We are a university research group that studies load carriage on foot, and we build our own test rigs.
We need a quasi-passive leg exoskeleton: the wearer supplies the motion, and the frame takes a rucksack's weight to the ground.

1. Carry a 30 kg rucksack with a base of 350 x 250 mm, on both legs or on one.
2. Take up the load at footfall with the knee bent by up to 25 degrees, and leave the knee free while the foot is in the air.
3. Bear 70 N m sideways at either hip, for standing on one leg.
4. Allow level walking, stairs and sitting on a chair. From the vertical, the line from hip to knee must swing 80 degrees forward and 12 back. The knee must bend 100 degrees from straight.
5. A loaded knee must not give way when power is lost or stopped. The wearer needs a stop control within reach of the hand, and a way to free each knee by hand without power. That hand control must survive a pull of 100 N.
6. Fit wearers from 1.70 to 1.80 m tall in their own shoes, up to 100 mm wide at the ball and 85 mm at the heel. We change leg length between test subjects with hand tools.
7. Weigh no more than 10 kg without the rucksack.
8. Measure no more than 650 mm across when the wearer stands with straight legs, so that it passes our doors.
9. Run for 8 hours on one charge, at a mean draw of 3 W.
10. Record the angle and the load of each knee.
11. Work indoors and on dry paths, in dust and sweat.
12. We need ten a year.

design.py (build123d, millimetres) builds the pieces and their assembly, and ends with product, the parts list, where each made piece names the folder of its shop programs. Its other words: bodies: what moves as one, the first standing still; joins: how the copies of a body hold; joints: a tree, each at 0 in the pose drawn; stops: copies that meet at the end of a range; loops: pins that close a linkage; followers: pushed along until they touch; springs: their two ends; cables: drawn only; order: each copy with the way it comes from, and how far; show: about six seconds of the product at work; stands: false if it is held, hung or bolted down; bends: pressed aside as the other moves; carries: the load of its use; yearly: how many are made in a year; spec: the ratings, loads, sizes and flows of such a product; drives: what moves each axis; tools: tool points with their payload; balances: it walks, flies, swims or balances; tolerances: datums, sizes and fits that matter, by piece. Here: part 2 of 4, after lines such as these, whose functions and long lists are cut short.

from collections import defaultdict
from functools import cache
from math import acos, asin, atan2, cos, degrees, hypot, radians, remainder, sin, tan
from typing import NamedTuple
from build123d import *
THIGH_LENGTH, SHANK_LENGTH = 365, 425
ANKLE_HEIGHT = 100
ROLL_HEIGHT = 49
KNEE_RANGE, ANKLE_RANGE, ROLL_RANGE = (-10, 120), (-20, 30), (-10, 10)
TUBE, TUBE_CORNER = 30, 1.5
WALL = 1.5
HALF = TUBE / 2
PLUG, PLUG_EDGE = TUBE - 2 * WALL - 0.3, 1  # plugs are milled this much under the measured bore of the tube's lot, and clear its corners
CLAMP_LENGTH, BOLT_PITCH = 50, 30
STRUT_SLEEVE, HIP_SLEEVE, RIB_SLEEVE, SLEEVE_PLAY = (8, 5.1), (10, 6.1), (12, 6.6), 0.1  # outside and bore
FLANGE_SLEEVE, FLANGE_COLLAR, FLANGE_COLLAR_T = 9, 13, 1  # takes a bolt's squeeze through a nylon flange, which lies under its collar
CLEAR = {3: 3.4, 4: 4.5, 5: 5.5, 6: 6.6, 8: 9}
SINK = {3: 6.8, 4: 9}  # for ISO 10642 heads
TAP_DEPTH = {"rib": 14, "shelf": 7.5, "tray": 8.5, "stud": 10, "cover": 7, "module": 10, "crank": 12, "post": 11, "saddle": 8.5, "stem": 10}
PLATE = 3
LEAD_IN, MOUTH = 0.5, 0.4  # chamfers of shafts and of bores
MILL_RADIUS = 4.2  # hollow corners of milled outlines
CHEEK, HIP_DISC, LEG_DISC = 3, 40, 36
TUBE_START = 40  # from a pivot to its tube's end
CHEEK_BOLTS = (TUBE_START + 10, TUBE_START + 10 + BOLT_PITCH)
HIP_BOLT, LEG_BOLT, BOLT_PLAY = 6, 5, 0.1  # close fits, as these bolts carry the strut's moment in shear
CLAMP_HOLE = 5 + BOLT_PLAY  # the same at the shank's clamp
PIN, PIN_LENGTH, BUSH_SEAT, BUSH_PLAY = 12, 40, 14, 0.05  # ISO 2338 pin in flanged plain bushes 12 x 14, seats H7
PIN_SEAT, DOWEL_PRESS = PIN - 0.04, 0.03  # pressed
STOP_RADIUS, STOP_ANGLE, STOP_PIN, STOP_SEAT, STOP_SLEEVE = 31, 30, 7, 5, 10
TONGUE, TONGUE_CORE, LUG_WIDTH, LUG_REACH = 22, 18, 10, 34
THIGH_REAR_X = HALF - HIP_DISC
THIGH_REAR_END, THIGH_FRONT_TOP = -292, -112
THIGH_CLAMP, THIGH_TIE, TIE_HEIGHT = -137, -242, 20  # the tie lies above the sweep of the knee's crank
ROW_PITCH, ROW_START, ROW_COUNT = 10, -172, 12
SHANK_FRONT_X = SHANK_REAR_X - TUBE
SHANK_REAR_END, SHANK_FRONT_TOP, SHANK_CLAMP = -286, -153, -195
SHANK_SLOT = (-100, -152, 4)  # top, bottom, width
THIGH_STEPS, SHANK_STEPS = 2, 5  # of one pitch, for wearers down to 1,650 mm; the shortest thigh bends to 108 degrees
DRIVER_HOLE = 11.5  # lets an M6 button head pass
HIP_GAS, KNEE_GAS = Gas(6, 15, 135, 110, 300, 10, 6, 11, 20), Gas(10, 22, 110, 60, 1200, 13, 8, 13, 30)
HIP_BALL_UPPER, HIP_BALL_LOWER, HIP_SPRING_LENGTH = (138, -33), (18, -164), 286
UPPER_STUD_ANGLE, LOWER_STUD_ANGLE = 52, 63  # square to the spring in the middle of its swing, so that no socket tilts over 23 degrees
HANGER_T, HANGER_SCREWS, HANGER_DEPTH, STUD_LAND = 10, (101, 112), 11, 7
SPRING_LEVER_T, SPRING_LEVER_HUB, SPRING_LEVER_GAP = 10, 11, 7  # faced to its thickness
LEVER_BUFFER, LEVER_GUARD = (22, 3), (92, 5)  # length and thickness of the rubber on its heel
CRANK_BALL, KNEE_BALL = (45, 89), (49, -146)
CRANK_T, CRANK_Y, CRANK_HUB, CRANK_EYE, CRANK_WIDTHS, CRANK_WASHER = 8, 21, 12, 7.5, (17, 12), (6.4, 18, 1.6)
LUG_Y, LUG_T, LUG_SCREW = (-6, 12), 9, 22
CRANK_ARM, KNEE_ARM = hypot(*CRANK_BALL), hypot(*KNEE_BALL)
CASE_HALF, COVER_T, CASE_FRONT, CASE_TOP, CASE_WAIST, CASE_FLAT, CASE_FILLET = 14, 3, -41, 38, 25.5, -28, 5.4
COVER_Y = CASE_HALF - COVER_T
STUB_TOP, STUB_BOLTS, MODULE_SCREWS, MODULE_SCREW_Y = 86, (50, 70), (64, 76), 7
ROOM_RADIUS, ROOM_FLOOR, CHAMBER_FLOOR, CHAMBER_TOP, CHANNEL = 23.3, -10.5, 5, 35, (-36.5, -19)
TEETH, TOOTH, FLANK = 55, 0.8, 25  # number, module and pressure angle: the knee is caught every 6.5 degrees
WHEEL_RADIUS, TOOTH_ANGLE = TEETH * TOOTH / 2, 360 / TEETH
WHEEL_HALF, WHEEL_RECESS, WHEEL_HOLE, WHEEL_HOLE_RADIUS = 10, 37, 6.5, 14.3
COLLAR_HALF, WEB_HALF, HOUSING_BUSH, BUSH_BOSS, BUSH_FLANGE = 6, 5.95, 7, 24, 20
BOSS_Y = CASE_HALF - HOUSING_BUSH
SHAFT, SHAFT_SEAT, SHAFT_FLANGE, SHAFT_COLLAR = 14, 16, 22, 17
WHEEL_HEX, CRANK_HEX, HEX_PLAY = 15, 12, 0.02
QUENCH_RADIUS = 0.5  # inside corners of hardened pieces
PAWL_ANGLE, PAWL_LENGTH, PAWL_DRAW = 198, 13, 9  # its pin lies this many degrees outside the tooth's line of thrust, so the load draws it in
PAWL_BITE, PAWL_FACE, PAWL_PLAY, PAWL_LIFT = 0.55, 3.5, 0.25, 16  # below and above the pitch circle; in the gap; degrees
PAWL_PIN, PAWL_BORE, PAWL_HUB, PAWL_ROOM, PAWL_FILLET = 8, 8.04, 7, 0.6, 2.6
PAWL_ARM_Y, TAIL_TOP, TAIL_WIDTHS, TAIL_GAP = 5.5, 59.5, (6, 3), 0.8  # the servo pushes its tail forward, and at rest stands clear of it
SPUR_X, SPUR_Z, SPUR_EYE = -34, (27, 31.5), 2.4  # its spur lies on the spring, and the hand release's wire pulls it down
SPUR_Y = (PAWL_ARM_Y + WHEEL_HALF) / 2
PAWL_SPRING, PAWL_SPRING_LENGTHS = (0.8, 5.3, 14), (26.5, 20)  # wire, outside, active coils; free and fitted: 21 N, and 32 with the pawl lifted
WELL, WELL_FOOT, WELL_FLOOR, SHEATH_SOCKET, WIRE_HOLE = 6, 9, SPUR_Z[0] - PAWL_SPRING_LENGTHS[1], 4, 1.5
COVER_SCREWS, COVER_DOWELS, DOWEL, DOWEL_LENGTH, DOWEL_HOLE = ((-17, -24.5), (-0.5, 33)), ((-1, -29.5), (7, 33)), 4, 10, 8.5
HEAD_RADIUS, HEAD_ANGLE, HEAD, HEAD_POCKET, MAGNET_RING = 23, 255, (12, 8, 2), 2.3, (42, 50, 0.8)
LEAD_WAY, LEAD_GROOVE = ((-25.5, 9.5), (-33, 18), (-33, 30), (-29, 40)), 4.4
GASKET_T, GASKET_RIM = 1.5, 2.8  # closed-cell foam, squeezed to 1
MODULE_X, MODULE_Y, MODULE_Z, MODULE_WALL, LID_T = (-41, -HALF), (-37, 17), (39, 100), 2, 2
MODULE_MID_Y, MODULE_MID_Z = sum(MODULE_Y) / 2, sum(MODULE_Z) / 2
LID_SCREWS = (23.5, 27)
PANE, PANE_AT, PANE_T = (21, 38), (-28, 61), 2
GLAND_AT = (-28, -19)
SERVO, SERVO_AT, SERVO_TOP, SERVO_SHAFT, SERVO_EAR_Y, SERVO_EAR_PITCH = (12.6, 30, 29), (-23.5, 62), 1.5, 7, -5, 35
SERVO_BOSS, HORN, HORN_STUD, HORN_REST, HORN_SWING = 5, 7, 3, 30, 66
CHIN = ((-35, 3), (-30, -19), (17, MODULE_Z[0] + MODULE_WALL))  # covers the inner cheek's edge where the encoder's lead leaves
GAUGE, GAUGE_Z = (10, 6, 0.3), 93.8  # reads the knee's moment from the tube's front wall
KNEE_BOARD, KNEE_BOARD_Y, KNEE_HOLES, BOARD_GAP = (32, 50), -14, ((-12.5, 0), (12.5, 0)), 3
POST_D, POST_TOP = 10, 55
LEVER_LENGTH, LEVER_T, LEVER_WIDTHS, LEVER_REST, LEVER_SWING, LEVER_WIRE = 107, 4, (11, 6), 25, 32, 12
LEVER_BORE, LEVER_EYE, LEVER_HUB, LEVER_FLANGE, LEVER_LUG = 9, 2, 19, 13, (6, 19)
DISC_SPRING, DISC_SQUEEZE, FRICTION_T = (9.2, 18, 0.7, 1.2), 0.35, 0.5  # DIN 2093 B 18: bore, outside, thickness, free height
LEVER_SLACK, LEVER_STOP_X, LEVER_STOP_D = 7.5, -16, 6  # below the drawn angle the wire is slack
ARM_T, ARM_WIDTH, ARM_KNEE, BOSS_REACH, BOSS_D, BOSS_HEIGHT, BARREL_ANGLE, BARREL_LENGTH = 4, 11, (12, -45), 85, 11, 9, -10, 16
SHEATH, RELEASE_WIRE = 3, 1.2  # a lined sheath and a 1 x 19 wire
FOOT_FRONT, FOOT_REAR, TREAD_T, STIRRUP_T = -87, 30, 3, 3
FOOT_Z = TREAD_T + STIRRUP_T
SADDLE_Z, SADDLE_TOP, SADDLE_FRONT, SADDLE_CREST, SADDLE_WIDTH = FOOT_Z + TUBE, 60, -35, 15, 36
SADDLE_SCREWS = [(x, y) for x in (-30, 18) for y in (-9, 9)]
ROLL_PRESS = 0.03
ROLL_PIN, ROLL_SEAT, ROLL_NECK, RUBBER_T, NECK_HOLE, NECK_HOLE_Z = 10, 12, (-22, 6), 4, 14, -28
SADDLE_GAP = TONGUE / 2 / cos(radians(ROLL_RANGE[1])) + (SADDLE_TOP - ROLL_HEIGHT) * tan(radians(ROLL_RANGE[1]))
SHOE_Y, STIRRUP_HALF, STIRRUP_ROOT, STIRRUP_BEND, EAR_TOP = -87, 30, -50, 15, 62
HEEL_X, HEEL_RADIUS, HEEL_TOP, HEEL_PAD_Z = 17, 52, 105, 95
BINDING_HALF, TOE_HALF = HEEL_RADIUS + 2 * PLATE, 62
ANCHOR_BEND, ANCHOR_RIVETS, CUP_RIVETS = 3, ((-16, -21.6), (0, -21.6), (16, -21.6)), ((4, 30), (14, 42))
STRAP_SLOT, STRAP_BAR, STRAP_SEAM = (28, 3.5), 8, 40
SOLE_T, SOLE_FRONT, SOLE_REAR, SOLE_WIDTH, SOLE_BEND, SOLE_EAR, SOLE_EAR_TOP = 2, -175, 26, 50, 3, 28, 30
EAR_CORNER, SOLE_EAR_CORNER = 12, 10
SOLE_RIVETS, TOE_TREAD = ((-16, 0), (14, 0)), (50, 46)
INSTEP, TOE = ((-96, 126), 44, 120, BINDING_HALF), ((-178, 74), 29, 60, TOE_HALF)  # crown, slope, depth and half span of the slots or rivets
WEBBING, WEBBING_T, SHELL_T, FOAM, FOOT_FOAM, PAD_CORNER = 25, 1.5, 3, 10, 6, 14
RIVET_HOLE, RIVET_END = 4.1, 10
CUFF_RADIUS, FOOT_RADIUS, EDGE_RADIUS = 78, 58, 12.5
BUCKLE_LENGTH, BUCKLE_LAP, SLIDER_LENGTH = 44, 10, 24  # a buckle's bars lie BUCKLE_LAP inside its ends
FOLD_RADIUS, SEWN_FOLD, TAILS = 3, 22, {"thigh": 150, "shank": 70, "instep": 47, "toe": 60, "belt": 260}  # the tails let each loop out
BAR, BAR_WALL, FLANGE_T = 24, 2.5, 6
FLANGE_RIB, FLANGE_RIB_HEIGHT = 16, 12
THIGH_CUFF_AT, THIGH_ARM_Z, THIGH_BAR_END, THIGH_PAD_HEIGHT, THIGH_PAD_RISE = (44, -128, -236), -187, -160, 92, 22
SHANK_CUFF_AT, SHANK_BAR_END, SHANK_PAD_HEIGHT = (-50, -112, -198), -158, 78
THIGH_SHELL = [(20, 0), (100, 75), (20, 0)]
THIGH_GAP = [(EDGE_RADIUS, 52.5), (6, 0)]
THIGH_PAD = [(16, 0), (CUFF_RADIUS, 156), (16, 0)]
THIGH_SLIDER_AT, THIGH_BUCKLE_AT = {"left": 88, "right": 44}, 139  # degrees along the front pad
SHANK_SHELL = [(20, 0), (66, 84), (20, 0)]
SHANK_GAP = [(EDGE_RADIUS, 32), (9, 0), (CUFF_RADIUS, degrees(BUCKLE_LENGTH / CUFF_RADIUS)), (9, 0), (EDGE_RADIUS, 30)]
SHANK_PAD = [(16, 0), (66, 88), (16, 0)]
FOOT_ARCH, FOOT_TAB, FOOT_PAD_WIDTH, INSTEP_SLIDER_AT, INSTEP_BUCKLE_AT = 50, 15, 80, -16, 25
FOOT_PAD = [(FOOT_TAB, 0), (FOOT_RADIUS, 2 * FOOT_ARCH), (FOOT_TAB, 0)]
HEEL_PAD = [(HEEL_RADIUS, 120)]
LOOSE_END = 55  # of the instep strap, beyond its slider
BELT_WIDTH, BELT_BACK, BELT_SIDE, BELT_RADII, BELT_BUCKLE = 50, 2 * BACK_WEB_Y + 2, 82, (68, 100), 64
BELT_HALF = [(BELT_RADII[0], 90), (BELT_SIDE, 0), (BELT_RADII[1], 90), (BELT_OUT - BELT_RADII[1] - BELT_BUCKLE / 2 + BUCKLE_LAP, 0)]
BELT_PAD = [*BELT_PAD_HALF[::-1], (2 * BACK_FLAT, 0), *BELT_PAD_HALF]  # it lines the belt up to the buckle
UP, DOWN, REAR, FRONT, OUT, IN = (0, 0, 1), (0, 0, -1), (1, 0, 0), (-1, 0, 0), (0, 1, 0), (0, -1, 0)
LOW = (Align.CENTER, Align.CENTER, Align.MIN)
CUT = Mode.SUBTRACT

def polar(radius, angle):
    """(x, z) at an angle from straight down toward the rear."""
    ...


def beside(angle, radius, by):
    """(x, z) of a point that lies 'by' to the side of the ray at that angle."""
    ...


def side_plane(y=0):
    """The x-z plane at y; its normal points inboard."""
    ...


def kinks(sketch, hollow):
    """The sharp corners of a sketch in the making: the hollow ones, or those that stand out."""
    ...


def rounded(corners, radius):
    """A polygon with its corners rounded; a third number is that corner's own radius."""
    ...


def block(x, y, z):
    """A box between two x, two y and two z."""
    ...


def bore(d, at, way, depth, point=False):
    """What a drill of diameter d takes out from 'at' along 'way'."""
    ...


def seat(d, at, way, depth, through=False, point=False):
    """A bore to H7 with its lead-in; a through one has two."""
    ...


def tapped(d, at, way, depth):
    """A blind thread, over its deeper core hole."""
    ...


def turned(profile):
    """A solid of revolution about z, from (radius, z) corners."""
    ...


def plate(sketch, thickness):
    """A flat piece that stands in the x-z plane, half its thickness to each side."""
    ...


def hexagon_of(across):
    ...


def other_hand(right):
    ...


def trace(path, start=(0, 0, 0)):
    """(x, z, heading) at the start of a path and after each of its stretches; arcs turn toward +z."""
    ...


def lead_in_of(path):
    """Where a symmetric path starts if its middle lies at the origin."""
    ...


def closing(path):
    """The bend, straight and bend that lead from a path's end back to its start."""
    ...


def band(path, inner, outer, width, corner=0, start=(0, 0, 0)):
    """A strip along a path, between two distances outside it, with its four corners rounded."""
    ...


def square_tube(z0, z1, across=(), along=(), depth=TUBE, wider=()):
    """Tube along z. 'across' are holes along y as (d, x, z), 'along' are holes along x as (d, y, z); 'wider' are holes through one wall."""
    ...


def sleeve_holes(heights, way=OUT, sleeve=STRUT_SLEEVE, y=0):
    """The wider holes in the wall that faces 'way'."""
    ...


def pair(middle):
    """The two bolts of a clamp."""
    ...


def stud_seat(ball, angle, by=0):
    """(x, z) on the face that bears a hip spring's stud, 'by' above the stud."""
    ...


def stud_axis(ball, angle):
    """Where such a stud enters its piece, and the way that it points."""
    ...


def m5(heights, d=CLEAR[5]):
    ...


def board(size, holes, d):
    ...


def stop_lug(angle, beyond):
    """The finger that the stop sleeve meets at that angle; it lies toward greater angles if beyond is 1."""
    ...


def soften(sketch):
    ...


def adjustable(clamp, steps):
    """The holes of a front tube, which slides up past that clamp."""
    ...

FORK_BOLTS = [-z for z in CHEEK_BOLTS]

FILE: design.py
ANKLE_BOLTS = [z - SHANK_LENGTH for z in CHEEK_BOLTS]
LUG_SCREWS = [KNEE_BALL[1] + s * LUG_SCREW for s in (-1, 1)]


@cache
def make_thigh_rear_tube():
    row, ties = [ROW_START - k * ROW_PITCH for k in range(ROW_COUNT)], [THIGH_TIE + k * ROW_PITCH for k in range(THIGH_STEPS + 1)]
    wider = sleeve_holes(FORK_BOLTS, sleeve=HIP_SLEEVE) + sleeve_holes([*pair(THIGH_CLAMP), *pair(THIGH_ARM_Z), *ties])
    return square_tube(THIGH_REAR_END, -TUBE_START, m5(FORK_BOLTS, HIP_BOLT + BOLT_PLAY) + m5([*pair(THIGH_CLAMP), *row]), wider=wider)


@cache
def make_thigh_front_tube():
    """z runs from the knee axis."""
    sleeved = [z + THIGH_LENGTH for z in (*adjustable(THIGH_CLAMP, THIGH_STEPS), THIGH_TIE)]
    with BuildPart() as part:
        add(square_tube(CASE_TOP, THIGH_LENGTH + THIGH_FRONT_TOP, m5([*STUB_BOLTS, *sleeved]), wider=sleeve_holes(sleeved)))
        add([bore(CLEAR[4], (-HALF, s * MODULE_SCREW_Y, z), REAR, WALL) for z in MODULE_SCREWS for s in (-1, 1)], mode=CUT)
    return part.part


@cache
def make_shank_rear_tube():
    top, bottom, width = SHANK_SLOT
    with BuildPart() as part:
        add(square_tube(SHANK_REAR_END, -TUBE_START, m5(FORK_BOLTS, LEG_BOLT + BOLT_PLAY) + m5(pair(SHANK_CLAMP), CLAMP_HOLE), wider=sleeve_holes([*FORK_BOLTS, *pair(SHANK_CLAMP)])))
        for z in LUG_SCREWS:  # the lug's screws sit inside, so that the front tube slides past
            add([bore(CLEAR[6], (HALF, 0, z), FRONT, WALL), bore(DRIVER_HOLE, (-HALF, 0, z), REAR, WALL)], mode=CUT)
        with BuildSketch(Plane.XZ):
            with Locations((0, (top + bottom) / 2)):
                SlotOverall(top - bottom, width, rotation=90)
        extrude(amount=TUBE, both=True, mode=CUT)
    return part.part


@cache
def make_shank_front_tube():
    row = adjustable(SHANK_CLAMP, SHANK_STEPS)
    return square_tube(TUBE_START - SHANK_LENGTH, SHANK_FRONT_TOP, m5(ANKLE_BOLTS, LEG_BOLT + BOLT_PLAY) + m5(row, CLAMP_HOLE), wider=sleeve_holes(ANKLE_BOLTS + row))


@cache
def make_clamp_plate():
    with BuildSketch() as sketch:
        RectangleRounded(2 * TUBE, CLAMP_LENGTH, 3)
        with GridLocations(TUBE, BOLT_PITCH, 2, 2):
            Circle(CLAMP_HOLE / 2, mode=CUT)
    return plate(sketch.sketch, PLATE)


@cache
def make_tie_plate():
    with BuildSketch() as sketch:
        RectangleRounded(2 * TUBE, TIE_HEIGHT, 3)
        with GridLocations(TUBE, 0, 2, 1):
            Circle(CLEAR[5] / 2, mode=CUT)
    return plate(sketch.sketch, PLATE)


def stud_hole(ball, angle):
    at, way = stud_axis(ball, angle)
    return tapped(HIP_GAS.thread, at, -Vector(way), TAP_DEPTH["stud"])


THIGH_FACE, LEVER_HEEL = THIGH_REAR_X + HALF, stud_seat(HIP_BALL_LOWER, LOWER_STUD_ANGLE, -STUD_LAND)[1]
LEVER_INSTEP = LEVER_HEEL + LEVER_BUFFER[0] + 7


@cache
def make_spring_lever():
    """Swings on the hip's pin, and passes the hip spring's push through its buffer to the thigh's rear face."""
    upper, lower = (stud_seat(HIP_BALL_LOWER, LOWER_STUD_ANGLE, s * STUD_LAND) for s in (1, -1))
    heel, front = THIGH_FACE + LEVER_BUFFER[1], THIGH_FACE + SPRING_LEVER_GAP
    with BuildSketch() as sketch:
        Circle(SPRING_LEVER_HUB)
        Polygon((front, 0), (front, LEVER_INSTEP), (heel, LEVER_INSTEP - 5), (heel, LEVER_HEEL), lower, upper, (front + SPRING_LEVER_T, LEVER_INSTEP), (front + SPRING_LEVER_T, 0), align=None)
        fillet(kinks(sketch, hollow=True), 3)
        fillet(kinks(sketch, hollow=False), 1)
    with BuildPart() as part:
        add(plate(sketch.sketch, SPRING_LEVER_T))
        add(seat(BUSH_SEAT, (0, SPRING_LEVER_T / 2, 0), IN, SPRING_LEVER_T, through=True) + stud_hole(HIP_BALL_LOWER, LOWER_STUD_ANGLE), mode=CUT)
    return part.part


@cache
def make_lever_pad(length, thickness):
    with BuildPart() as part:
        with BuildSketch():
            RectangleRounded(length, SPRING_LEVER_T, 1)
        extrude(amount=thickness)
    return part.part


@cache
def make_spring_hanger():
    """Carries the hip spring's upper ball under the side beam."""
    (upper, lower), front, under = (stud_seat(HIP_BALL_UPPER, UPPER_STUD_ANGLE, s * STUD_LAND) for s in (1, -1)), HANGER_SCREWS[0] - 6, -HALF - HANGER_DEPTH
    with BuildPart() as part:
        add(plate(rounded([(front, -HALF), (upper[0], -HALF), upper, lower, (HANGER_SCREWS[1] + 4, under, 3), (front, under, 2)], 1), HANGER_T))
        add([bore(5, (x, 0, -HALF), DOWN, HANGER_DEPTH) for x in HANGER_SCREWS] + stud_hole(HIP_BALL_UPPER, UPPER_STUD_ANGLE), mode=CUT)
    return part.part


LUG_STUD = KNEE_BALL[0] - LEG_DISC


@cache
def make_spring_lug():
    """Its x runs along the shank's rear face, its y away from that face, and its z outboard to the knee spring's lower ball."""
    right = [(LUG_SCREW + 6, 0, 1), (LUG_SCREW + 6, LUG_T, 2), (14, LUG_T, MILL_RADIUS), (6, LUG_STUD + 7.5, 5)]
    with BuildPart() as part:
        with BuildSketch(Plane.XY.offset(LUG_Y[0])):
            add(rounded(right + [(-x, y, r) for x, y, r in right[::-1]], 0))
        extrude(amount=LUG_Y[1] - LUG_Y[0])
        add(tapped(KNEE_GAS.thread, (0, LUG_STUD, LUG_Y[1]), DOWN, TAP_DEPTH["stud"]) + [bore(6, (s * LUG_SCREW, 0, 0), OUT, LUG_T) for s in (-1, 1)], mode=CUT)
    return part.part


# ---- Knee
def at_pawl(onward, outward):
    """(x, z) from the point where the pawl bears: onward as the wheel turns when the knee bends, and outward from the pitch circle."""
    return beside(PAWL_ANGLE, WHEEL_RADIUS + outward, onward)


PAWL_AT = at_pawl(PAWL_LENGTH * cos(radians(FLANK + PAWL_DRAW)), PAWL_LENGTH * sin(radians(FLANK + PAWL_DRAW)))
HORN_PIN = polar(HORN, HORN_REST)  # from the servo's shaft


def knee_outline():
    """The housing round the ratchet, with the track of the stop sleeve cut from its rear."""
    first, last = STOP_ANGLE + KNEE_RANGE[0], STOP_ANGLE + KNEE_RANGE[1]
    with BuildSketch() as track:
        Polygon(beside(first, 12, -STOP_SLEEVE / 2), beside(first, 70, -STOP_SLEEVE / 2), (90, 0), beside(last, 70, STOP_SLEEVE / 2), beside(last, 12, STOP_SLEEVE / 2), align=None)
        Circle(CASE_WAIST, mode=CUT)
    with BuildSketch() as sketch:
        Circle(LEG_DISC - 0.5)
        Polygon((CASE_FRONT, 0), (CASE_FRONT, -CASE_TOP), (CASE_FLAT, -CASE_TOP), (CASE_FLAT, 0), align=None, mode=CUT)
        Polygon((CASE_FRONT, CASE_TOP), (CASE_FRONT, 0), (HALF, 0), (HALF, CASE_TOP), align=None)
        fillet(sketch.vertices().sort_by_distance((CASE_FRONT, 0, 0))[0], 3)
        add(track.sketch, mode=CUT)
        fillet(kinks(sketch, hollow=True), CASE_FILLET)
    return sketch.sketch


def knee_chamber():
    """Where the pawl's tail and spur move, with the spring's well under the spur."""
    front, sill, relief = SPUR_X - WELL_FOOT / 2, SPUR_Z[0] - 6, 3.4
    with BuildSketch() as sketch:
        add(rounded([(front, sill), (CHANNEL[1], sill), (CHANNEL[1], CASE_TOP + 6), (CHANNEL[0], CASE_TOP + 6), (CHANNEL[0], CHAMBER_TOP, 0), (front, CHAMBER_TOP)], relief / 2))
        Polygon((SPUR_X - WELL / 2, WELL_FLOOR + 1), (SPUR_X + WELL / 2, WELL_FLOOR + 1), (SPUR_X + WELL / 2, SPUR_Z[0]), (SPUR_X - WELL / 2, SPUR_Z[0]), align=None)
        with Locations((SPUR_X, WELL_FLOOR + relief / 2)):
            SlotOverall(WELL_FOOT, relief)
    return sketch.sketch


def ratchet_room():
    """Round the wheel, the pawl's hub and the sweep of its nose."""
    with BuildSketch() as sketch:
        Circle(ROOM_RADIUS)
        with Locations(Pos(*PAWL_AT) * Rot(0, 0, PAWL_ANGLE - 180 - FLANK - PAWL_DRAW)):
            Circle(PAWL_HUB + PAWL_ROOM)
            Rectangle(PAWL_LENGTH + 1.5 * PAWL_ROOM, 2 * (PAWL_HUB + PAWL_ROOM), align=(Align.MIN, Align.CENTER))
        fillet(kinks(sketch, hollow=False), 3)
        fillet(kinks(sketch, hollow=True), 1.5)
    return sketch.sketch


def head_pocket():
    """The encoder's read head, and its lead's way round the pawl's pin to the module, clear of the loaded neck."""
    with BuildSketch() as sketch:
        with Locations(Rot(0, 0, HEAD_ANGLE) * Pos(0, -HEAD_RADIUS)):
            RectangleRounded(HEAD[0] + 2, HEAD[1] + 1.4, 1.7)
        for a, b in zip(LEAD_WAY, LEAD_WAY[1:]):
            SlotCenterPoint(((a[0] + b[0]) / 2, (a[1] + b[1]) / 2), b, LEAD_GROOVE)
    return sketch.sketch


@cache
def make_knee_housing_right():
    """Plugs into the thigh's front tube. Its floor carries the shaft's inner bush and the pawl's pin."""
    with BuildPart() as part:
        with BuildSketch(side_plane(COVER_Y)):
            add(knee_outline())
        extrude(amount=COVER_Y + CASE_HALF)
        with BuildSketch() as stub:
            add(rounded([(-PLUG / 2, CASE_TOP, 0), (PLUG / 2, CASE_TOP, 0), (PLUG / 2, STUB_TOP), (-PLUG / 2, STUB_TOP)], 2))
            with Locations(*[(0, z) for z in STUB_BOLTS]):
                Circle(CLEAR[5] / 2, mode=CUT)
        add(plate(stub.sketch, PLUG))
        with BuildSketch(Plane.XY.offset(CASE_TOP + 3.5)):
            with GridLocations(PLUG, PLUG, 2, 2):
                RegularPolygon(PLUG_EDGE, 4)
        extrude(amount=STUB_TOP, mode=CUT)
        add([bore(2 * MILL_RADIUS, (s * (PLUG / 2 + 2), -HALF, CASE_TOP + 3.5), OUT, TUBE) for s in (-1, 1)], mode=CUT)  # lets the tube's end seat
        for sketch, floor in ((ratchet_room(), ROOM_FLOOR), (knee_chamber(), CHAMBER_FLOOR)):
            with BuildSketch(side_plane(COVER_Y)):
                add(sketch)
            extrude(amount=COVER_Y - floor, mode=CUT)
        add(bore(BUSH_BOSS, (0, ROOM_FLOOR, 0), OUT, -BOSS_Y - ROOM_FLOOR))
        add(seat(SHAFT_SEAT, (0, -BOSS_Y, 0), IN, HALF) + seat(PAWL_PIN - DOWEL_PRESS, (PAWL_AT[0], ROOM_FLOOR, PAWL_AT[1]), IN, HALF), mode=CUT)
        add([bore(SHEATH + 0.1, (SPUR_X, SPUR_Y, -1), UP, SHEATH_SOCKET + 1, point=True), bore(WIRE_HOLE, (SPUR_X, SPUR_Y, 0), UP, WELL_FLOOR)], mode=CUT)
        with BuildSketch(side_plane(HEAD_POCKET - CASE_HALF)):
            add(head_pocket())
        extrude(amount=HEAD_POCKET, mode=CUT)
        for x, z in COVER_SCREWS:
            add(tapped(3, (x, COVER_Y, z), IN, TAP_DEPTH["cover"]), mode=CUT)
        add([bore(DOWEL - DOWEL_PRESS, (x, COVER_Y, z), IN, DOWEL_HOLE, point=True) for x, z in COVER_DOWELS], mode=CUT)
        for z in MODULE_SCREWS:
            add(tapped(4, (-PLUG / 2, MODULE_SCREW_Y, z), REAR, TAP_DEPTH["module"]), mode=CUT)
    return part.part


@cache
def make_knee_housing_left():
    return other_hand(make_knee_housing_right())


@cache
def make_knee_cover_right():
    with BuildPart() as part:
        with BuildSketch(side_plane(CASE_HALF)):
            add(knee_outline())
            with Locations(*COVER_DOWELS):
                Circle(DOWEL / 2, mode=CUT)
        extrude(amount=COVER_T)
        add(bore(BUSH_BOSS, (0, COVER_Y, 0), IN, COVER_Y - BOSS_Y))
        add(seat(SHAFT_SEAT, (0, BOSS_Y, 0), OUT, HALF) + seat(PAWL_PIN, (PAWL_AT[0], COVER_Y, PAWL_AT[1]), OUT, HALF), mode=CUT)
        with Locations(*[Plane((x, CASE_HALF, z), z_dir=OUT) for x, z in COVER_SCREWS]):
            CounterSinkHole(CLEAR[3] / 2, SINK[3] / 2, counter_sink_angle=90)
    return part.part


@cache
def make_knee_cover_left():
    return other_hand(make_knee_cover_right())


CRANK_FACE = CRANK_Y + CRANK_T
SHAFT_END = CRANK_FACE - 0.2
SHAFT_PROFILE = [  # z is outboard
    (0, -HALF - CHEEK), (SHAFT / 2 - LEAD_IN, -HALF - CHEEK), (SHAFT / 2, -HALF - CHEEK + LEAD_IN), (SHAFT / 2, -COLLAR_HALF), (SHAFT_COLLAR / 2, -COLLAR_HALF),
    (SHAFT_COLLAR / 2, COLLAR_HALF), (SHAFT / 2, COLLAR_HALF), (SHAFT / 2, SHAFT_END - LEAD_IN), (SHAFT / 2 - LEAD_IN, SHAFT_END), (0, SHAFT_END),
]


@cache
def make_clutch_shaft():
    with BuildPart() as part:
        add(turned(SHAFT_PROFILE))
        for across, z0, z1 in ((WHEEL_HEX, -COLLAR_HALF, COLLAR_HALF), (CRANK_HEX, CRANK_Y, SHAFT_END)):
            with BuildSketch(Plane.XY.offset(z0)):
                Circle(10)
                add(hexagon_of(across), mode=CUT)
            extrude(amount=z1 - z0, mode=CUT)
        add(tapped(6, (0, 0, SHAFT_END), DOWN, TAP_DEPTH["crank"]), mode=CUT)
    return part.part


WHEEL_SOCKET = [polar((WHEEL_HEX / 2 + HEX_PLAY) / cos(radians(30)), angle) for angle in range(30, 360, 60)]
WHEEL_HOLES = [polar(WHEEL_HOLE_RADIUS, angle) for angle in range(0, 360, 60)]
WHEEL_TIP = WHEEL_RADIUS + TOOTH


def tooth_gap():
    """The gap between two involute teeth, about +x."""
    def flank(height, side):
        radius, pressure = WHEEL_RADIUS + height * TOOTH, radians(FLANK)
        there = acos(WHEEL_RADIUS * cos(pressure) / radius)
        half = radians(TOOTH_ANGLE / 4) + tan(there) - there - tan(pressure) + pressure
        return radius * cos(half), side * radius * sin(half)

    with BuildSketch() as sketch:
        with BuildLine():
            for side in (-1, 1):
                ThreePointArc(*[flank(height, side) for height in (-1, 0, 1.5)])
            ThreePointArc(flank(-1, -1), (WHEEL_RADIUS - 1.25 * TOOTH, 0), flank(-1, 1))
            Line(flank(1.5, -1), flank(1.5, 1))
        make_face()
    return sketch.sketch


@cache
def make_ratchet_wheel():
    """Alike from both sides, with a tooth on +x."""
    with BuildPart() as part:
        Cylinder(WHEEL_TIP, 2 * WHEEL_HALF)
        add([bore(WHEEL_RECESS, (0, 0, s * WEB_HALF), (0, 0, s), WHEEL_HALF) for s in (-1, 1)], mode=CUT)
        fillet([e for e in part.edges().filter_by(GeomType.CIRCLE) if abs(e.arc_center.Z) < COLLAR_HALF], QUENCH_RADIUS)
        with BuildSketch():
            add(rounded(WHEEL_SOCKET, QUENCH_RADIUS))
            with Locations(*WHEEL_HOLES):
                Circle(WHEEL_HOLE / 2)
            with PolarLocations(0, TEETH, TOOTH_ANGLE / 2):
                add(tooth_gap())
        extrude(amount=HALF, both=True, mode=CUT)
    return part.part


def pawl_outline(arms):
    """The hub, and the nose that ends as a rack's tooth; with its arms, the tail and the spur too."""
    slope, thick = tan(radians(FLANK)), radians(TOOTH_ANGLE / 2) * WHEEL_RADIUS - PAWL_PLAY
    brow, (x, z) = at_pawl(-PAWL_FACE * slope, PAWL_FACE), PAWL_AT
    back = atan2(brow[1] - z, brow[0] - x) + acos(PAWL_HUB / hypot(brow[0] - x, brow[1] - z))
    nose = [at_pawl(thick + PAWL_HUB * slope, PAWL_HUB), at_pawl(thick - PAWL_BITE * slope, -PAWL_BITE), at_pawl(PAWL_BITE * slope, -PAWL_BITE), brow]
    with BuildSketch() as sketch:
        with Locations(PAWL_AT):
            Circle(PAWL_HUB)
        Polygon(PAWL_AT, *nose, (x + PAWL_HUB * cos(back), z + PAWL_HUB * sin(back)), align=None)
        if arms:
            face, end = SERVO_AT[0] + HORN_PIN[0] - HORN_STUD / 2 - TAIL_GAP, SPUR_X - WELL / 2
            add(rounded([(face, SPUR_Z[0], 0), (face, TAIL_TOP, 0.5), (face - TAIL_WIDTHS[1], TAIL_TOP), (face - TAIL_WIDTHS[0], SPUR_Z[1], 0), (end, SPUR_Z[1]), (end, SPUR_Z[0], 0.3)], 1))
        fillet(kinks(sketch, hollow=True), PAWL_FILLET)
    return sketch.sketch


@cache
def make_pawl_right():
    with BuildPart() as part:
        for arms, inboard in ((False, -WHEEL_HALF), (True, PAWL_ARM_Y)):
            with BuildSketch(side_plane(WHEEL_HALF)):
                add(pawl_outline(arms))
            extrude(amount=WHEEL_HALF - inboard)
        add(seat(PAWL_BORE, (PAWL_AT[0], -WHEEL_HALF, PAWL_AT[1]), OUT, 2 * WHEEL_HALF), mode=CUT)
        add(bore(SPUR_EYE, (SPUR_X, SPUR_Y, SPUR_Z[0]), UP, SPUR_Z[1] - SPUR_Z[0]), mode=CUT)
    return part.part

@cache
def make_pawl_left():
    return other_hand(make_pawl_right())


@cache
def make_pawl_spring():
    (wire, outside, _), fitted = PAWL_SPRING, PAWL_SPRING_LENGTHS[1]
    with BuildPart() as part:
        Cylinder(outside / 2, fitted, align=LOW)
        Cylinder(outside / 2 - wire, fitted, align=LOW, mode=CUT)
    return part.part


@cache
def make_knee_gasket():
    """Lies round the channel through which the pawl's tail reaches into the module."""
    long, wide = CHANNEL[1] - CHANNEL[0], COVER_Y - CHAMBER_FLOOR
    with BuildPart() as part:
        with BuildSketch():
            RectangleRounded(long + 2 * GASKET_RIM, wide + 2 * GASKET_RIM, 2)
            RectangleRounded(long, wide, 0.5, mode=CUT)
        extrude(amount=GASKET_T)
    return part.part


@cache
def make_spring_crank():
    root, tip = (width / 2 for width in CRANK_WIDTHS)
    with BuildSketch() as sketch:
        Polygon((root, 0), (tip, CRANK_ARM), (-tip, CRANK_ARM), (-root, 0), align=None)
        Circle(CRANK_HUB)
        with Locations((0, CRANK_ARM)):
            Circle(CRANK_EYE)
        fillet(kinks(sketch, hollow=True), 20)
        RegularPolygon(CRANK_HEX / 2 + HEX_PLAY, 6, major_radius=False, rotation=90, mode=CUT)
        with Locations((0, CRANK_ARM)):
            Circle(KNEE_GAS.thread / 2, mode=CUT)
    return plate(sketch.sketch, CRANK_T)


LID_HOLES = [(MODULE_MID_Y + s * LID_SCREWS[0], MODULE_MID_Z + t * LID_SCREWS[1]) for s in (-1, 1) for t in (-1, 1)]
SERVO_MID_Z = SERVO_AT[1] - SERVO_SHAFT + SERVO[2] / 2
SERVO_SCREWS = [SERVO_MID_Z + s * SERVO_EAR_PITCH / 2 for s in (-1, 1)]


@cache
def make_module_case_right():
    (x0, x1), (y0, y1), (z0, z1), w = MODULE_X, MODULE_Y, MODULE_Z, MODULE_WALL
    with BuildPart() as part:
        add(block(MODULE_X, MODULE_Y, MODULE_Z))
        fillet(part.edges().filter_by(Axis.X), 3)
        (front, rear), (inner, outer), (low, high) = CHIN
        for inset, mode in ((0, Mode.ADD), (w, CUT)):
            with BuildSketch(side_plane(outer)):
                with Locations(((front + rear) / 2, (low + high) / 2)):
                    RectangleRounded(rear - front - 2 * inset, high - low - 2 * inset, 3 - inset)
            extrude(amount=outer - inner - inset, mode=mode)
        add(block((x0, x1 - w), (y0 + w, y1 - w), (z0 + w, z1 - w)), mode=CUT)
        add([bore(6, (x0, y, z), REAR, x1 - x0) for y, z in LID_HOLES])
        add([bore(1.8, (x0, y, z), REAR, 8) for y, z in LID_HOLES], mode=CUT)
        for z in SERVO_SCREWS:
            add([block((SERVO_AT[0], x1), (SERVO_EAR_Y, SERVO_EAR_Y + SERVO_BOSS), (z - 2.4, z + 2.4)), bore(4.8, (SERVO_AT[0], SERVO_EAR_Y, z), OUT, SERVO_BOSS)])
        add([bore(1.8, (SERVO_AT[0], SERVO_EAR_Y, z), OUT, SERVO_BOSS) for z in SERVO_SCREWS], mode=CUT)
        with BuildSketch(*[side_plane(y) for y in (y1, y0 + w)]):
            with Locations(PANE_AT):
                RectangleRounded(PANE[0] - 4, PANE[1] - 10, 2)
        extrude(amount=w, mode=CUT)
        add(bore(6, (SERVO_AT[0], y0, SERVO_SCREWS[1]), OUT, w), mode=CUT)  # for the driver
        add([bore(CLEAR[4], (x1, MODULE_SCREW_Y, z), FRONT, w) for z in MODULE_SCREWS], mode=CUT)
        add(block((x1 - w, x1), (-GAUGE[0] / 2 - 1, GAUGE[0] / 2 + 1), (GAUGE_Z - GAUGE[1] / 2 - 0.7, GAUGE_Z + GAUGE[1] / 2 + 0.7)), mode=CUT)
        add(block(CHANNEL, (CHAMBER_FLOOR, COVER_Y), (z0, z0 + w)), mode=CUT)
        add([bore(5, (LEAD_WAY[-1][0], 1 - CASE_HALF, z0), UP, w), bore(12.4, (*GLAND_AT, z1), DOWN, w)], mode=CUT)
    return part.part


@cache
def make_module_case_left():
    return other_hand(make_module_case_right())


BOARD_POSTS = [(KNEE_BOARD_Y + y, MODULE_MID_Z + z) for y, z in KNEE_HOLES]


@cache
def make_module_lid_right():
    x = MODULE_X[0]
    with BuildPart() as part:
        add(block((x - LID_T, x), MODULE_Y, MODULE_Z))
        fillet(part.edges().filter_by(Axis.X), 3)
        add([bore(5.2, (x, y, z), REAR, BOARD_GAP) for y, z in BOARD_POSTS])
        add([bore(1.8, (x - LID_T, y, z), REAR, LID_T + BOARD_GAP) for y, z in BOARD_POSTS] + [bore(2.5, (x, y, z), FRONT, LID_T) for y, z in LID_HOLES], mode=CUT)
    return part.part


@cache
def make_module_lid_left():
    return other_hand(make_module_lid_right())


@cache
def make_lamp_pane():
    with BuildSketch() as sketch:
        RectangleRounded(*PANE, 3)
    return plate(sketch.sketch, PANE_T)


@cache
def make_knee_board():
    return board(KNEE_BOARD, KNEE_HOLES, 2.4)


POST_SEAT = HALF + PLATE
ARM_FACE = POST_TOP + ARM_T
LEVER_FACE = ARM_FACE + FRICTION_T + LEVER_T
WIRE_Y = LEVER_FACE + 0.5
BOSS_AT = polar(BOSS_REACH, LEVER_REST - LEVER_SLACK - degrees(asin((BOSS_D + LEVER_WIDTHS[0] + (LEVER_WIDTHS[1] - LEVER_WIDTHS[0]) * BOSS_REACH / LEVER_LENGTH) / 2 / BOSS_REACH)))
BARREL_WAY = (sin(radians(BARREL_ANGLE)), 0, -cos(radians(BARREL_ANGLE)))
JOURNAL = (LEVER_BORE - 0.1) / 2
JOURNAL_LENGTH = FRICTION_T + LEVER_T + DISC_SPRING[3] - DISC_SQUEEZE
LEVER_BUSH_PROFILE = [(CLEAR[5] / 2, 0), (JOURNAL, 0), (JOURNAL, JOURNAL_LENGTH), (LEVER_FLANGE / 2, JOURNAL_LENGTH), (LEVER_FLANGE / 2, JOURNAL_LENGTH + 1.5), (CLEAR[5] / 2, JOURNAL_LENGTH + 1.5)]


@cache
def make_release_post():
    """Two take the place of the tie's nuts, and hold the arm outboard of the gas spring."""
    with BuildPart() as part:
        add(bore(POST_D, (0, 0, POST_SEAT), UP, POST_TOP - POST_SEAT))
        add(tapped(5, (0, 0, POST_SEAT), UP, TAP_DEPTH["post"]) + tapped(5, (0, 0, POST_TOP), DOWN, TAP_DEPTH["post"]), mode=CUT)
    return part.part


@cache
def make_lever_bush():
    return turned(LEVER_BUSH_PROFILE)


@cache
def make_release_lever():
    """Hangs along -z. Lifted, it lays its lug on the arm's stop."""
    root, tip = (width / 2 for width in LEVER_WIDTHS)
    lug = 270 - degrees(asin((LEVER_LUG[0] + LEVER_STOP_D) / 2 / -LEVER_STOP_X)) - LEVER_REST - LEVER_SWING
    with BuildSketch() as sketch:
        Polygon((-root, 0), (-tip, -LEVER_LENGTH), (tip, -LEVER_LENGTH), (root, 0), align=None)
        Circle(LEVER_HUB / 2)
        with Locations(Rot(0, 0, lug) * Pos(0, -LEVER_LUG[1] / 2)):
            RectangleRounded(*LEVER_LUG, 2)
        with Locations((0, -LEVER_LENGTH)):
            Circle(7)
        fillet(kinks(sketch, hollow=True), 4)
        Circle(LEVER_BORE / 2, mode=CUT)
        with Locations((0, -LEVER_WIRE)):
            Circle(LEVER_EYE / 2, mode=CUT)
    return plate(sketch.sketch, LEVER_T)


@cache
def make_release_arm_right():
    """Bridges both posts. Its boss holds the barrel on which the sheath bears, and is the lever's rest; a small one is its upper stop."""
    with BuildSketch() as sketch:
        for a, b in (((-TUBE, 0), (0, 0)), ((0, 0), ARM_KNEE), (ARM_KNEE, BOSS_AT)):
            SlotCenterPoint(((a[0] + b[0]) / 2, (a[1] + b[1]) / 2), b, ARM_WIDTH)
        Circle(LEVER_HUB / 2)
        fillet(kinks(sketch, hollow=True), MILL_RADIUS)
        with Locations((0, 0), (-TUBE, 0)):
            Circle(CLEAR[5] / 2, mode=CUT)
    with BuildPart() as part:
        with BuildSketch(side_plane(ARM_FACE)):
            add(sketch.sketch)
        extrude(amount=ARM_T)
        add([bore(BOSS_D, (BOSS_AT[0], ARM_FACE, BOSS_AT[1]), OUT, BOSS_HEIGHT), bore(LEVER_STOP_D, (LEVER_STOP_X, ARM_FACE, 0), OUT, LEVER_FACE - ARM_FACE)])
        add(bore(5, Vector(BOSS_AT[0], WIRE_Y, BOSS_AT[1]) - Vector(BARREL_WAY) * BOSS_D, BARREL_WAY, 2 * BOSS_D), mode=CUT)
    return part.part


@cache
def make_release_arm_left():
    return other_hand(make_release_arm_right())


# ---- Foot
@cache
def make_ankle_tongue():
    bottom = SADDLE_Z + RUBBER_T - ANKLE_HEIGHT
    with BuildSketch() as sketch:
        Circle(TONGUE_CORE)
        Polygon((ROLL_NECK[0], bottom), (ROLL_NECK[1], bottom), (ROLL_NECK[1], 0), (ROLL_NECK[0], 0), align=None)
        add(stop_lug(180 + STOP_ANGLE + ANKLE_RANGE[0], -1))
        add(stop_lug(180 + STOP_ANGLE + ANKLE_RANGE[1], 1))
    with BuildPart() as part:
        add(plate(soften(sketch.sketch), TONGUE))
        add(bore(NECK_HOLE, (sum(ROLL_NECK) / 2, -TONGUE, NECK_HOLE_Z), OUT, 2 * TONGUE), mode=CUT)
        add(seat(PIN_SEAT, (0, TONGUE / 2, 0), IN, TONGUE, through=True), mode=CUT)
        add(seat(ROLL_SEAT, (ROLL_NECK[0], 0, ROLL_HEIGHT - ANKLE_HEIGHT), REAR, ROLL_NECK[1] - ROLL_NECK[0], through=True), mode=CUT)
    return part.part


def saddle_pocket():
    """The tongue meets its rim at both ends of the roll."""
    relief = 3.2
    with BuildSketch() as sketch:
        with Locations((sum(ROLL_NECK) / 2, 0)):
            length = ROLL_NECK[1] - ROLL_NECK[0] + 2.2
            Rectangle(length, 2 * SADDLE_GAP)
            with GridLocations(length - 1.38 * relief, 2 * SADDLE_GAP - 1.38 * relief, 2, 2):
                Circle(relief)
    return sketch.sketch


@cache
def make_foot_saddle():
    with BuildPart() as part:
        add(plate(rounded([(SADDLE_FRONT, SADDLE_Z), (FOOT_REAR, SADDLE_Z), (FOOT_REAR, SADDLE_Z + 5), (SADDLE_CREST, SADDLE_TOP), (SADDLE_FRONT, SADDLE_TOP)], 1), SADDLE_WIDTH))
        with BuildSketch():
            add(saddle_pocket())
        extrude(amount=SADDLE_TOP, mode=CUT)
        add(seat(ROLL_PIN - ROLL_PRESS, (SADDLE_FRONT, 0, ROLL_HEIGHT), REAR, FOOT_REAR - SADDLE_FRONT), mode=CUT)
        for x, y in SADDLE_SCREWS:
            add(tapped(4, (x, y, SADDLE_Z), UP, TAP_DEPTH["saddle"]), mode=CUT)
    return part.part


@cache
def make_ankle_rubber():
    with BuildPart() as part:
        with BuildSketch():
            RectangleRounded(ROLL_NECK[1] - ROLL_NECK[0] - 2, TONGUE + 2, 2)
        extrude(amount=RUBBER_T)
    return part.part


@cache
def make_ground_tube():
    """Drawn along z, with its x upward."""
    return square_tube(FOOT_FRONT, FOOT_REAR, along=[(CLEAR[4], y, x) for x, y in SADDLE_SCREWS], wider=[hole for x, y in SADDLE_SCREWS for hole in sleeve_holes([x], REAR, y=y)])


def strap_end(binding, beyond=0, aside=0):
    """(x, z) of a foot strap's slots or rivets, or of a point beyond them along the strap and beside it."""
    (x, z), slope, depth, _ = binding
    dx, dz = beside(slope, depth + beyond, aside)
    return x + dx, z + dz


def across_instep(beyond, x=None, z=None):
    """Where the line across the instep strap, so far beyond its slots, reaches that x or z."""
    (x0, z0), rise = strap_end(INSTEP, beyond), tan(radians(INSTEP[1]))
    return (x, z0 + (x - x0) * rise) if z is None else (x0 + (z - z0) / rise, z)


EAR_Y, ANCHOR_Y = SHOE_Y - BINDING_HALF, SHOE_Y + BINDING_HALF  # the outer faces of the stirrup's ear and of the strap anchor
STIRRUP_RIVETS = [*ANCHOR_RIVETS, *[(x, SHOE_Y + y) for x, y in SOLE_RIVETS]]
EAR_CORNERS = [(*across_instep(-STRAP_BAR, x=-STIRRUP_HALF), 5), (*across_instep(-STRAP_BAR, z=EAR_TOP), 5), (STIRRUP_HALF, EAR_TOP, EAR_CORNER)]  # x, z, radius
EAR_SLOT = [(*strap_end(INSTEP, beyond * STRAP_SLOT[1], aside * STRAP_SLOT[0] / 2), 1.4) for beyond, aside in ((0, -1), (1, -1), (1, 1), (0, 1))]


def strap_ear(y, root):
    """An upright of the binding, from that height up and from y outboard, with the instep strap's slot and the heel cup's rivet holes."""
    with BuildPart() as part:
        with BuildSketch(side_plane(y)):
            add(rounded([(-STIRRUP_HALF, root), *EAR_CORNERS, (STIRRUP_HALF, root)], 0))
            add(rounded(EAR_SLOT, 0), mode=CUT)
            with Locations(*CUP_RIVETS):
                Circle(RIVET_HOLE / 2, mode=CUT)
        extrude(amount=-PLATE)
    return part.part


def stirrup_outline(inboard, corner=0):
    """It is widest at the ground tube, where it bends most when only the tube or only the heel finds the ground."""
    edge = [(STIRRUP_ROOT, -HALF, 8), (STIRRUP_ROOT, ANCHOR_Y, 20), (-STIRRUP_HALF, SHOE_Y, 20), (-STIRRUP_HALF, inboard, corner)]
    return rounded([(FOOT_FRONT, HALF), (FOOT_FRONT, -HALF), *edge, (STIRRUP_HALF, inboard, corner), (STIRRUP_HALF, HALF)], 3)


@cache
def make_stirrup_right():
    """Lies under the ground tube and the heel, and turns up inboard of the shoe."""
    bend_y = EAR_Y + STIRRUP_T + STIRRUP_BEND
    with BuildPart() as part:
        with BuildSketch(Plane.XY.offset(TREAD_T)):
            add(stirrup_outline(bend_y))
            with Locations(*SADDLE_SCREWS):
                Circle(CLEAR[4] / 2, mode=CUT)
            with Locations(*STIRRUP_RIVETS):
                Circle(RIVET_HOLE / 2, mode=CUT)
        extrude(amount=STIRRUP_T)
        add(band([(STIRRUP_BEND, 90)], 0, STIRRUP_T, 2 * STIRRUP_HALF).moved(Plane((0, bend_y, FOOT_Z), IN, UP).location))
        add(strap_ear(EAR_Y, FOOT_Z + STIRRUP_BEND))
    return part.part


@cache
def make_stirrup_left():
    return other_hand(make_stirrup_right())


ANCHOR_FOOT = -HALF - 0.5 - ANCHOR_Y - ANCHOR_BEND


@cache
def make_strap_anchor_right():
    """An angle on the stirrup, outboard of the heel cup, on which the strut hangs after heel-off"""
    toe = ANCHOR_Y + ANCHOR_BEND + ANCHOR_FOOT
    with BuildPart() as part:
        add(band([(ANCHOR_FOOT, 0), (ANCHOR_BEND, 90)], 0, PLATE, 2 * STIRRUP_HALF).moved(Plane((0, toe, FOOT_Z + PLATE), IN, UP).location))
        fillet(part.edges().filter_by(Axis.Z).group_by(Axis.Y)[-1], 3)
        add(strap_ear(ANCHOR_Y - PLATE, FOOT_Z + PLATE + ANCHOR_BEND))
        add([bore(RIVET_HOLE, (x, y, FOOT_Z), UP, PLATE) for x, y in ANCHOR_RIVETS], mode=CUT)
    return part.part


@cache
def make_strap_anchor_left():
    return other_hand(make_strap_anchor_right())


@cache
def make_tread():
    """Drawn about its middle plane, which is x-z; the left foot takes it turned over."""
    with BuildSketch() as sketch:
        add(stirrup_outline(EAR_Y + STIRRUP_T + STIRRUP_BEND, 3))
        with Locations(*SADDLE_SCREWS, *STIRRUP_RIVETS):
            Circle(4.1, mode=CUT)
    return plate(sketch.sketch, TREAD_T)


@cache
def make_toe_tread():
    with BuildPart() as part:
        with BuildSketch():
            RectangleRounded(*TOE_TREAD, 8)
        extrude(amount=FOOT_Z)
    return part.part


SOLE_EAR_X = strap_end(TOE)[0]
SOLE_FLAT = TOE_HALF - SOLE_T - SOLE_BEND


def sole_outline(reach, corner=0):
    a, b = SOLE_EAR_X - SOLE_EAR / 2, SOLE_EAR_X + SOLE_EAR / 2
    half = [(SOLE_REAR, SOLE_WIDTH / 2), (b, SOLE_WIDTH / 2), (b, reach, corner), (a, reach, corner), (a, SOLE_WIDTH / 2), (SOLE_FRONT, SOLE_WIDTH / 2)]
    return rounded(half + [(x, -y, *r) for x, y, *r in half[::-1]], 5)


@cache
def make_sole_plate():
    """Two-ply rubber belting, so that the shoe can roll off; its soft ears carry the toe strap"""
    with BuildPart() as part:
        with BuildSketch(Plane.XY.offset(FOOT_Z)):
            add(sole_outline(SOLE_FLAT))
            with Locations(*SOLE_RIVETS):
                Circle(RIVET_HOLE / 2, mode=CUT)
        extrude(amount=SOLE_T)
        ear = band([(SOLE_BEND, 90), (SOLE_EAR_TOP - FOOT_Z - SOLE_T - SOLE_BEND, 0)], 0, SOLE_T, SOLE_EAR)
        add([ear.moved(Plane((SOLE_EAR_X, s * SOLE_FLAT, FOOT_Z + SOLE_T), (0, s, 0), UP).location) for s in (-1, 1)])
        fillet(part.edges().filter_by(Axis.Y).group_by(Axis.Z)[-1], SOLE_EAR_CORNER)
        add(bore(RIVET_HOLE, (SOLE_EAR_X, -TOE_HALF, strap_end(TOE)[1]), OUT, 2 * TOE_HALF), mode=CUT)
    return part.part


@cache
def make_heel_cup_right():
    """Lies between the stirrup's ear and the strap anchor, and only guides the heel."""
    rear, side = HEEL_X + HEEL_RADIUS + SHELL_T, HEEL_X + STIRRUP_HALF
    with BuildPart() as part:
        add(band([(side, 0), (HEEL_RADIUS, 180), (side, 0)], 0, SHELL_T, 3 * HEEL_TOP).moved(Plane((-STIRRUP_HALF, SHOE_Y - HEEL_RADIUS, 0), REAR, OUT).location))
        low = FOOT_Z + STIRRUP_BEND
        edge = STRAP_SLOT[1] + 3
        profile = [(*across_instep(edge, z=low), 3), (STIRRUP_HALF, low, 20), (rear + 2, 32, 0), (rear + 2, HEEL_TOP, 0), (58, HEEL_TOP, 8), (36, EAR_TOP, 14), (*across_instep(edge, z=EAR_TOP), 8)]
        add(plate(rounded(profile, 0), 4 * BINDING_HALF + 2 * abs(SHOE_Y)), mode=Mode.INTERSECT)
        add([bore(RIVET_HOLE + 0.1, (x, EAR_Y, z), OUT, 2 * BINDING_HALF) for x, z in CUP_RIVETS], mode=CUT)
    return part.part


@cache
def make_heel_cup_left():
    return other_hand(make_heel_cup_right())


# ---- Cuffs and straps
def shell(path, plane, z0, z1):
    """A cuff's hard shell, from z0 to z1 about the strap, with a rivet hole in each end."""
    start = lead_in_of(path)
    x, z, heading = trace([(RIVET_END, 0)], start)[1]
    with BuildPart() as part:
        add(band(path, -SHELL_T, 0, z1 - z0, 8, start).moved(Pos(0, plane.y_dir.Z * (z0 + z1) / 2, 0)))
        add([bore(RIVET_HOLE + 0.1, (s * x, 0, z), (-s * sin(radians(heading)), 0, cos(radians(heading))), SHELL_T) for s in (-1, 1)], mode=CUT)
    return part.part.moved(plane.location)


def cuff_bracket(flange, arm, bar, cuff):
    """A flange on the strut, a hollow arm along x, a hollow bar across the leg, and the shell."""
    (fx, fy, fz), w = flange, BAR_WALL
    with BuildPart() as part:
        add([block(*arm), block(*bar)])
        fillet(part.edges(), 1.2)
        add(block((fx - HALF, fx + HALF), (fy - FLANGE_T, fy), (fz - CLAMP_LENGTH / 2, fz + CLAMP_LENGTH / 2)))
        add(cuff)
        hollow = [[(min(a, b) + w, max(a, b) - w) for a, b in box] for box in (arm, bar)]
        add([block(*box) for box in hollow], mode=CUT)
        (x0, x1), (y0, _), (z0, z1) = hollow[1]
        add(bore(8, ((x0 + x1) / 2, y0 + 9, z0), DOWN, w), mode=CUT)  # the powder leaves here
        (x0, x1), (y0, y1), _ = hollow[0]
        add(bore(8, ((x0 + x1) / 2, (y0 + y1) / 2, z0), DOWN, w), mode=CUT)
        add([bore(FLANGE_SLEEVE + 0.3, (fx, fy, z), IN, FLANGE_T) for z in pair(fz)], mode=CUT)
    return part.part


@cache
def make_thigh_bracket_right():
    x, y, z = THIGH_CUFF_AT
    high, bar_x = (THIGH_ARM_Z - BAR / 2, THIGH_ARM_Z + BAR / 2), (x - 1.5, x - 1.5 + BAR)
    rear_face = THIGH_REAR_X + HALF
    with BuildPart() as part:
        cuff = shell(THIGH_SHELL, Plane(THIGH_CUFF_AT, IN, FRONT), -WEBBING / 2 - 3, high[1] - z + 3)
        add(cuff_bracket((THIGH_REAR_X, -HALF, THIGH_ARM_Z), ((rear_face + 0.2, bar_x[1]), (-BAR / 2, BAR / 2), high), (bar_x, (THIGH_BAR_END, BAR / 2), high), cuff))
        with BuildSketch(Plane.XY.offset(high[0] + 2)):
            Polygon((rear_face, -HALF - FLANGE_T), (rear_face + 10, -HALF - FLANGE_T), (rear_face + 24, 2 - BAR / 2), (rear_face + 0.2, 2 - BAR / 2), (rear_face + 0.2, -HALF), (rear_face, -HALF), align=None)
        extrude(amount=BAR - 4)
        flange, crest = -HALF - FLANGE_T, -HALF - FLANGE_T - FLANGE_RIB_HEIGHT
        with BuildSketch(Plane.XY.offset(THIGH_ARM_Z)):
            Polygon((rear_face - TUBE, flange), (rear_face - 8, crest), (rear_face + 6, crest), (rear_face + 36, 2 - BAR / 2), (rear_face + 10, 2 - BAR / 2), (rear_face + 10, flange), align=None)
        extrude(amount=FLANGE_RIB / 2, both=True)
    return part.part


@cache
def make_thigh_bracket_left():
    return other_hand(make_thigh_bracket_right())


@cache
def make_shank_bracket_right():
    x, y, z = SHANK_CUFF_AT
    high, bar_x, face = (z - BAR / 2 + 6, z + BAR / 2 + 6), (x + 1.5 - BAR, x + 1.5), -HALF - PLATE
    cuff = shell(SHANK_SHELL, Plane(SHANK_CUFF_AT, IN, REAR), -WEBBING / 2 - 3, high[1] - z + 3)
    end = SHANK_FRONT_X - 8
    with BuildPart() as part:
        add(cuff_bracket((SHANK_FRONT_X, face, SHANK_CLAMP), ((bar_x[0], end), (face - 1 - BAR, face - 1), high), (bar_x, (SHANK_BAR_END, face - 1), high), cuff))
        with BuildSketch(Plane.XY.offset(SHANK_CLAMP)):
            Polygon((end - 2, face - FLANGE_T), (end - 2, face - BAR + 0.5), (end, face - BAR + 0.5), (SHANK_FRONT_X + HALF, face - FLANGE_T), align=None)
        extrude(amount=FLANGE_RIB / 2, both=True)
    return part.part


@cache
def make_shank_bracket_left():
    return other_hand(make_shank_bracket_right())


def lap(radius):
    """Degrees from a buckle's middle to its bars."""
    return degrees((BUCKLE_LENGTH / 2 - BUCKLE_LAP) / radius)


def folded(path, length=SEWN_FOLD):
    """The path, led on round a buckle's bar and back over itself for that length."""
    back = [(-FOLD_RADIUS, -180)]
    for size, turn in path[::-1]:
        radius = size + 2 * FOLD_RADIUS
        run = min(length, radians(turn) * radius if turn else size)
        if run > 0:
            back.append((-radius, -degrees(run / radius)) if turn else (run, 0))
        length -= run
    return path + back


def foot_strap(binding, buckle_at, spare=0):
    """From 'spare' beyond its slot or rivet to its buckle."""
    *_, depth, half = binding
    edge = ((half - FOOT_RADIUS * sin(radians(FOOT_ARCH)) - FOOT_TAB * cos(radians(FOOT_ARCH))) / (1 - sin(radians(FOOT_ARCH))), 90 - FOOT_ARCH)
    arch = trace([(FOOT_RADIUS, FOOT_ARCH), (FOOT_TAB, 0), edge])[-1][1]
    return [(depth + spare - arch, 0), edge, (FOOT_TAB, 0), (FOOT_RADIUS, FOOT_ARCH + buckle_at - lap(FOOT_RADIUS))]


THIGH_CLOSING = closing(THIGH_SHELL + THIGH_GAP + THIGH_PAD)
SHANK_CLOSING = closing(SHANK_SHELL + SHANK_GAP + SHANK_PAD)
BUCKLE_END = (CUFF_RADIUS, degrees(BUCKLE_LAP / CUFF_RADIUS))
LOOP_JOG = degrees(acos(1 - (PLATE - 0.1) / (2 * FOLD_RADIUS)))
SEWN_LOOP = [(STRAP_SEAM, 0), (-FOLD_RADIUS, -LOOP_JOG), (FOLD_RADIUS, LOOP_JOG), (STRAP_BAR, 0), (PLATE / 2, 180)]
STRAPS = {  # each runs from its rivet or sewn loop round a bar of its buckle: a buckle strap is sewn back on itself, the other ends in the tail that sets the girth
    "Thigh strap": folded([THIGH_SHELL[-1], THIGH_GAP[0], (THIGH_GAP[1][0] + THIGH_PAD[0][0], 0), (CUFF_RADIUS, THIGH_BUCKLE_AT - lap(CUFF_RADIUS))], TAILS["thigh"]),
    "Thigh buckle strap": folded([THIGH_SHELL[0], *THIGH_CLOSING[::-1], THIGH_PAD[-1], (CUFF_RADIUS, THIGH_PAD[1][1] - THIGH_BUCKLE_AT - lap(CUFF_RADIUS))]),
    "Shank strap": folded([SHANK_SHELL[0], *SHANK_CLOSING[::-1], *SHANK_PAD[::-1], *SHANK_GAP[:2:-1], BUCKLE_END], TAILS["shank"]),
    "Shank buckle strap": folded([SHANK_SHELL[-1], *SHANK_GAP[:2], BUCKLE_END]),
    "Instep strap": [*SEWN_LOOP, *folded(foot_strap(INSTEP, INSTEP_BUCKLE_AT), TAILS["instep"]), (LOOSE_END, 0)],
    "Instep buckle strap": [*SEWN_LOOP, *folded(foot_strap(INSTEP, -INSTEP_BUCKLE_AT), STRAP_SEAM)],
    "Toe strap": folded(foot_strap(TOE, 0, RIVET_END), TAILS["toe"]),
    "Toe buckle strap": folded(foot_strap(TOE, 0, RIVET_END)),
}
BELT, SHORT_BELT = ([*folded(BELT_HALF)[::-1], (BELT_BACK, 0), *folded(BELT_HALF, tail)] for tail in (TAILS["belt"], SEWN_FOLD))  # with and without its tail
PADS = {  # path, inner and outer face, height
    "Thigh front pad": (THIGH_PAD, -FOAM, 0, THIGH_PAD_HEIGHT),
    "Thigh rear pad": (THIGH_SHELL, -FOAM - SHELL_T, -SHELL_T, THIGH_PAD_HEIGHT),
    "Shin pad": (SHANK_SHELL, -FOAM - SHELL_T, -SHELL_T, SHANK_PAD_HEIGHT),
    "Calf pad": (SHANK_PAD, -FOAM, 0, SHANK_PAD_HEIGHT),
    "Foot pad": (FOOT_PAD, -FOOT_FOAM, 0, FOOT_PAD_WIDTH),
    "Heel pad": (HEEL_PAD, -FOOT_FOAM, 0, 70),
    "Lumbar pad": (BELT_PAD, -FOAM, 0, 80),
}


@cache
def make_strap(name):
    with BuildPart() as part:
        add(band(STRAPS[name], 0, WEBBING_T, WEBBING))
        if not name.startswith("Instep"):
            add(bore(RIVET_HOLE, (RIVET_END, 0, 0), DOWN, WEBBING_T), mode=CUT)
    return part.part


@cache
def make_pad(name):
    return band(*PADS[name], PAD_CORNER)


@cache
def make_waist_belt():
    return band(BELT, 0, WEBBING_T, BELT_WIDTH)


# ---- Bought parts
def socketed(profile, key, top):
    with BuildPart() as part:
        add(turned(profile))
        with BuildSketch(Plane.XY.offset(top)):
            RegularPolygon(key / 2, 6, major_radius=False)
        extrude(amount=-key * 0.6, mode=CUT)
    return part.part


def shank_of(d, length):
    return [(0, -length), (0.39 * d, -length), (d / 2, 0.11 * d - length)]


@cache
def make_button_screw(d, length):
    """ISO 7380."""
    head, high, key = {3: (5.7, 1.65, 2), 4: (7.6, 2.2, 2.5), 5: (9.5, 2.75, 3), 6: (10.5, 3.3, 4), 8: (14, 4.4, 5)}[d]
    with BuildPart() as part:
        with BuildSketch(Plane.XZ):
            with BuildLine():
                Polyline((0.62 * key, high), (0, high), *shank_of(d, length), (d / 2, 0), (head / 2, 0), (head / 2, 0.15 * high))
                RadiusArc((head / 2, 0.15 * high), (0.62 * key, high), -0.62 * head)
            make_face()
        revolve(axis=Axis.Z)
        with BuildSketch(Plane.XY.offset(high)):
            RegularPolygon(key / 2, 6, major_radius=False)
        extrude(amount=-0.6 * high, mode=CUT)
    return part.part


@cache
def make_countersunk_screw(d, length):
    """ISO 10642."""
    return socketed([*shank_of(d, length), (d / 2, -0.62 * d), (1.12 * d, 0), (0, 0)], {3: 2, 4: 2.5}[d], 0)
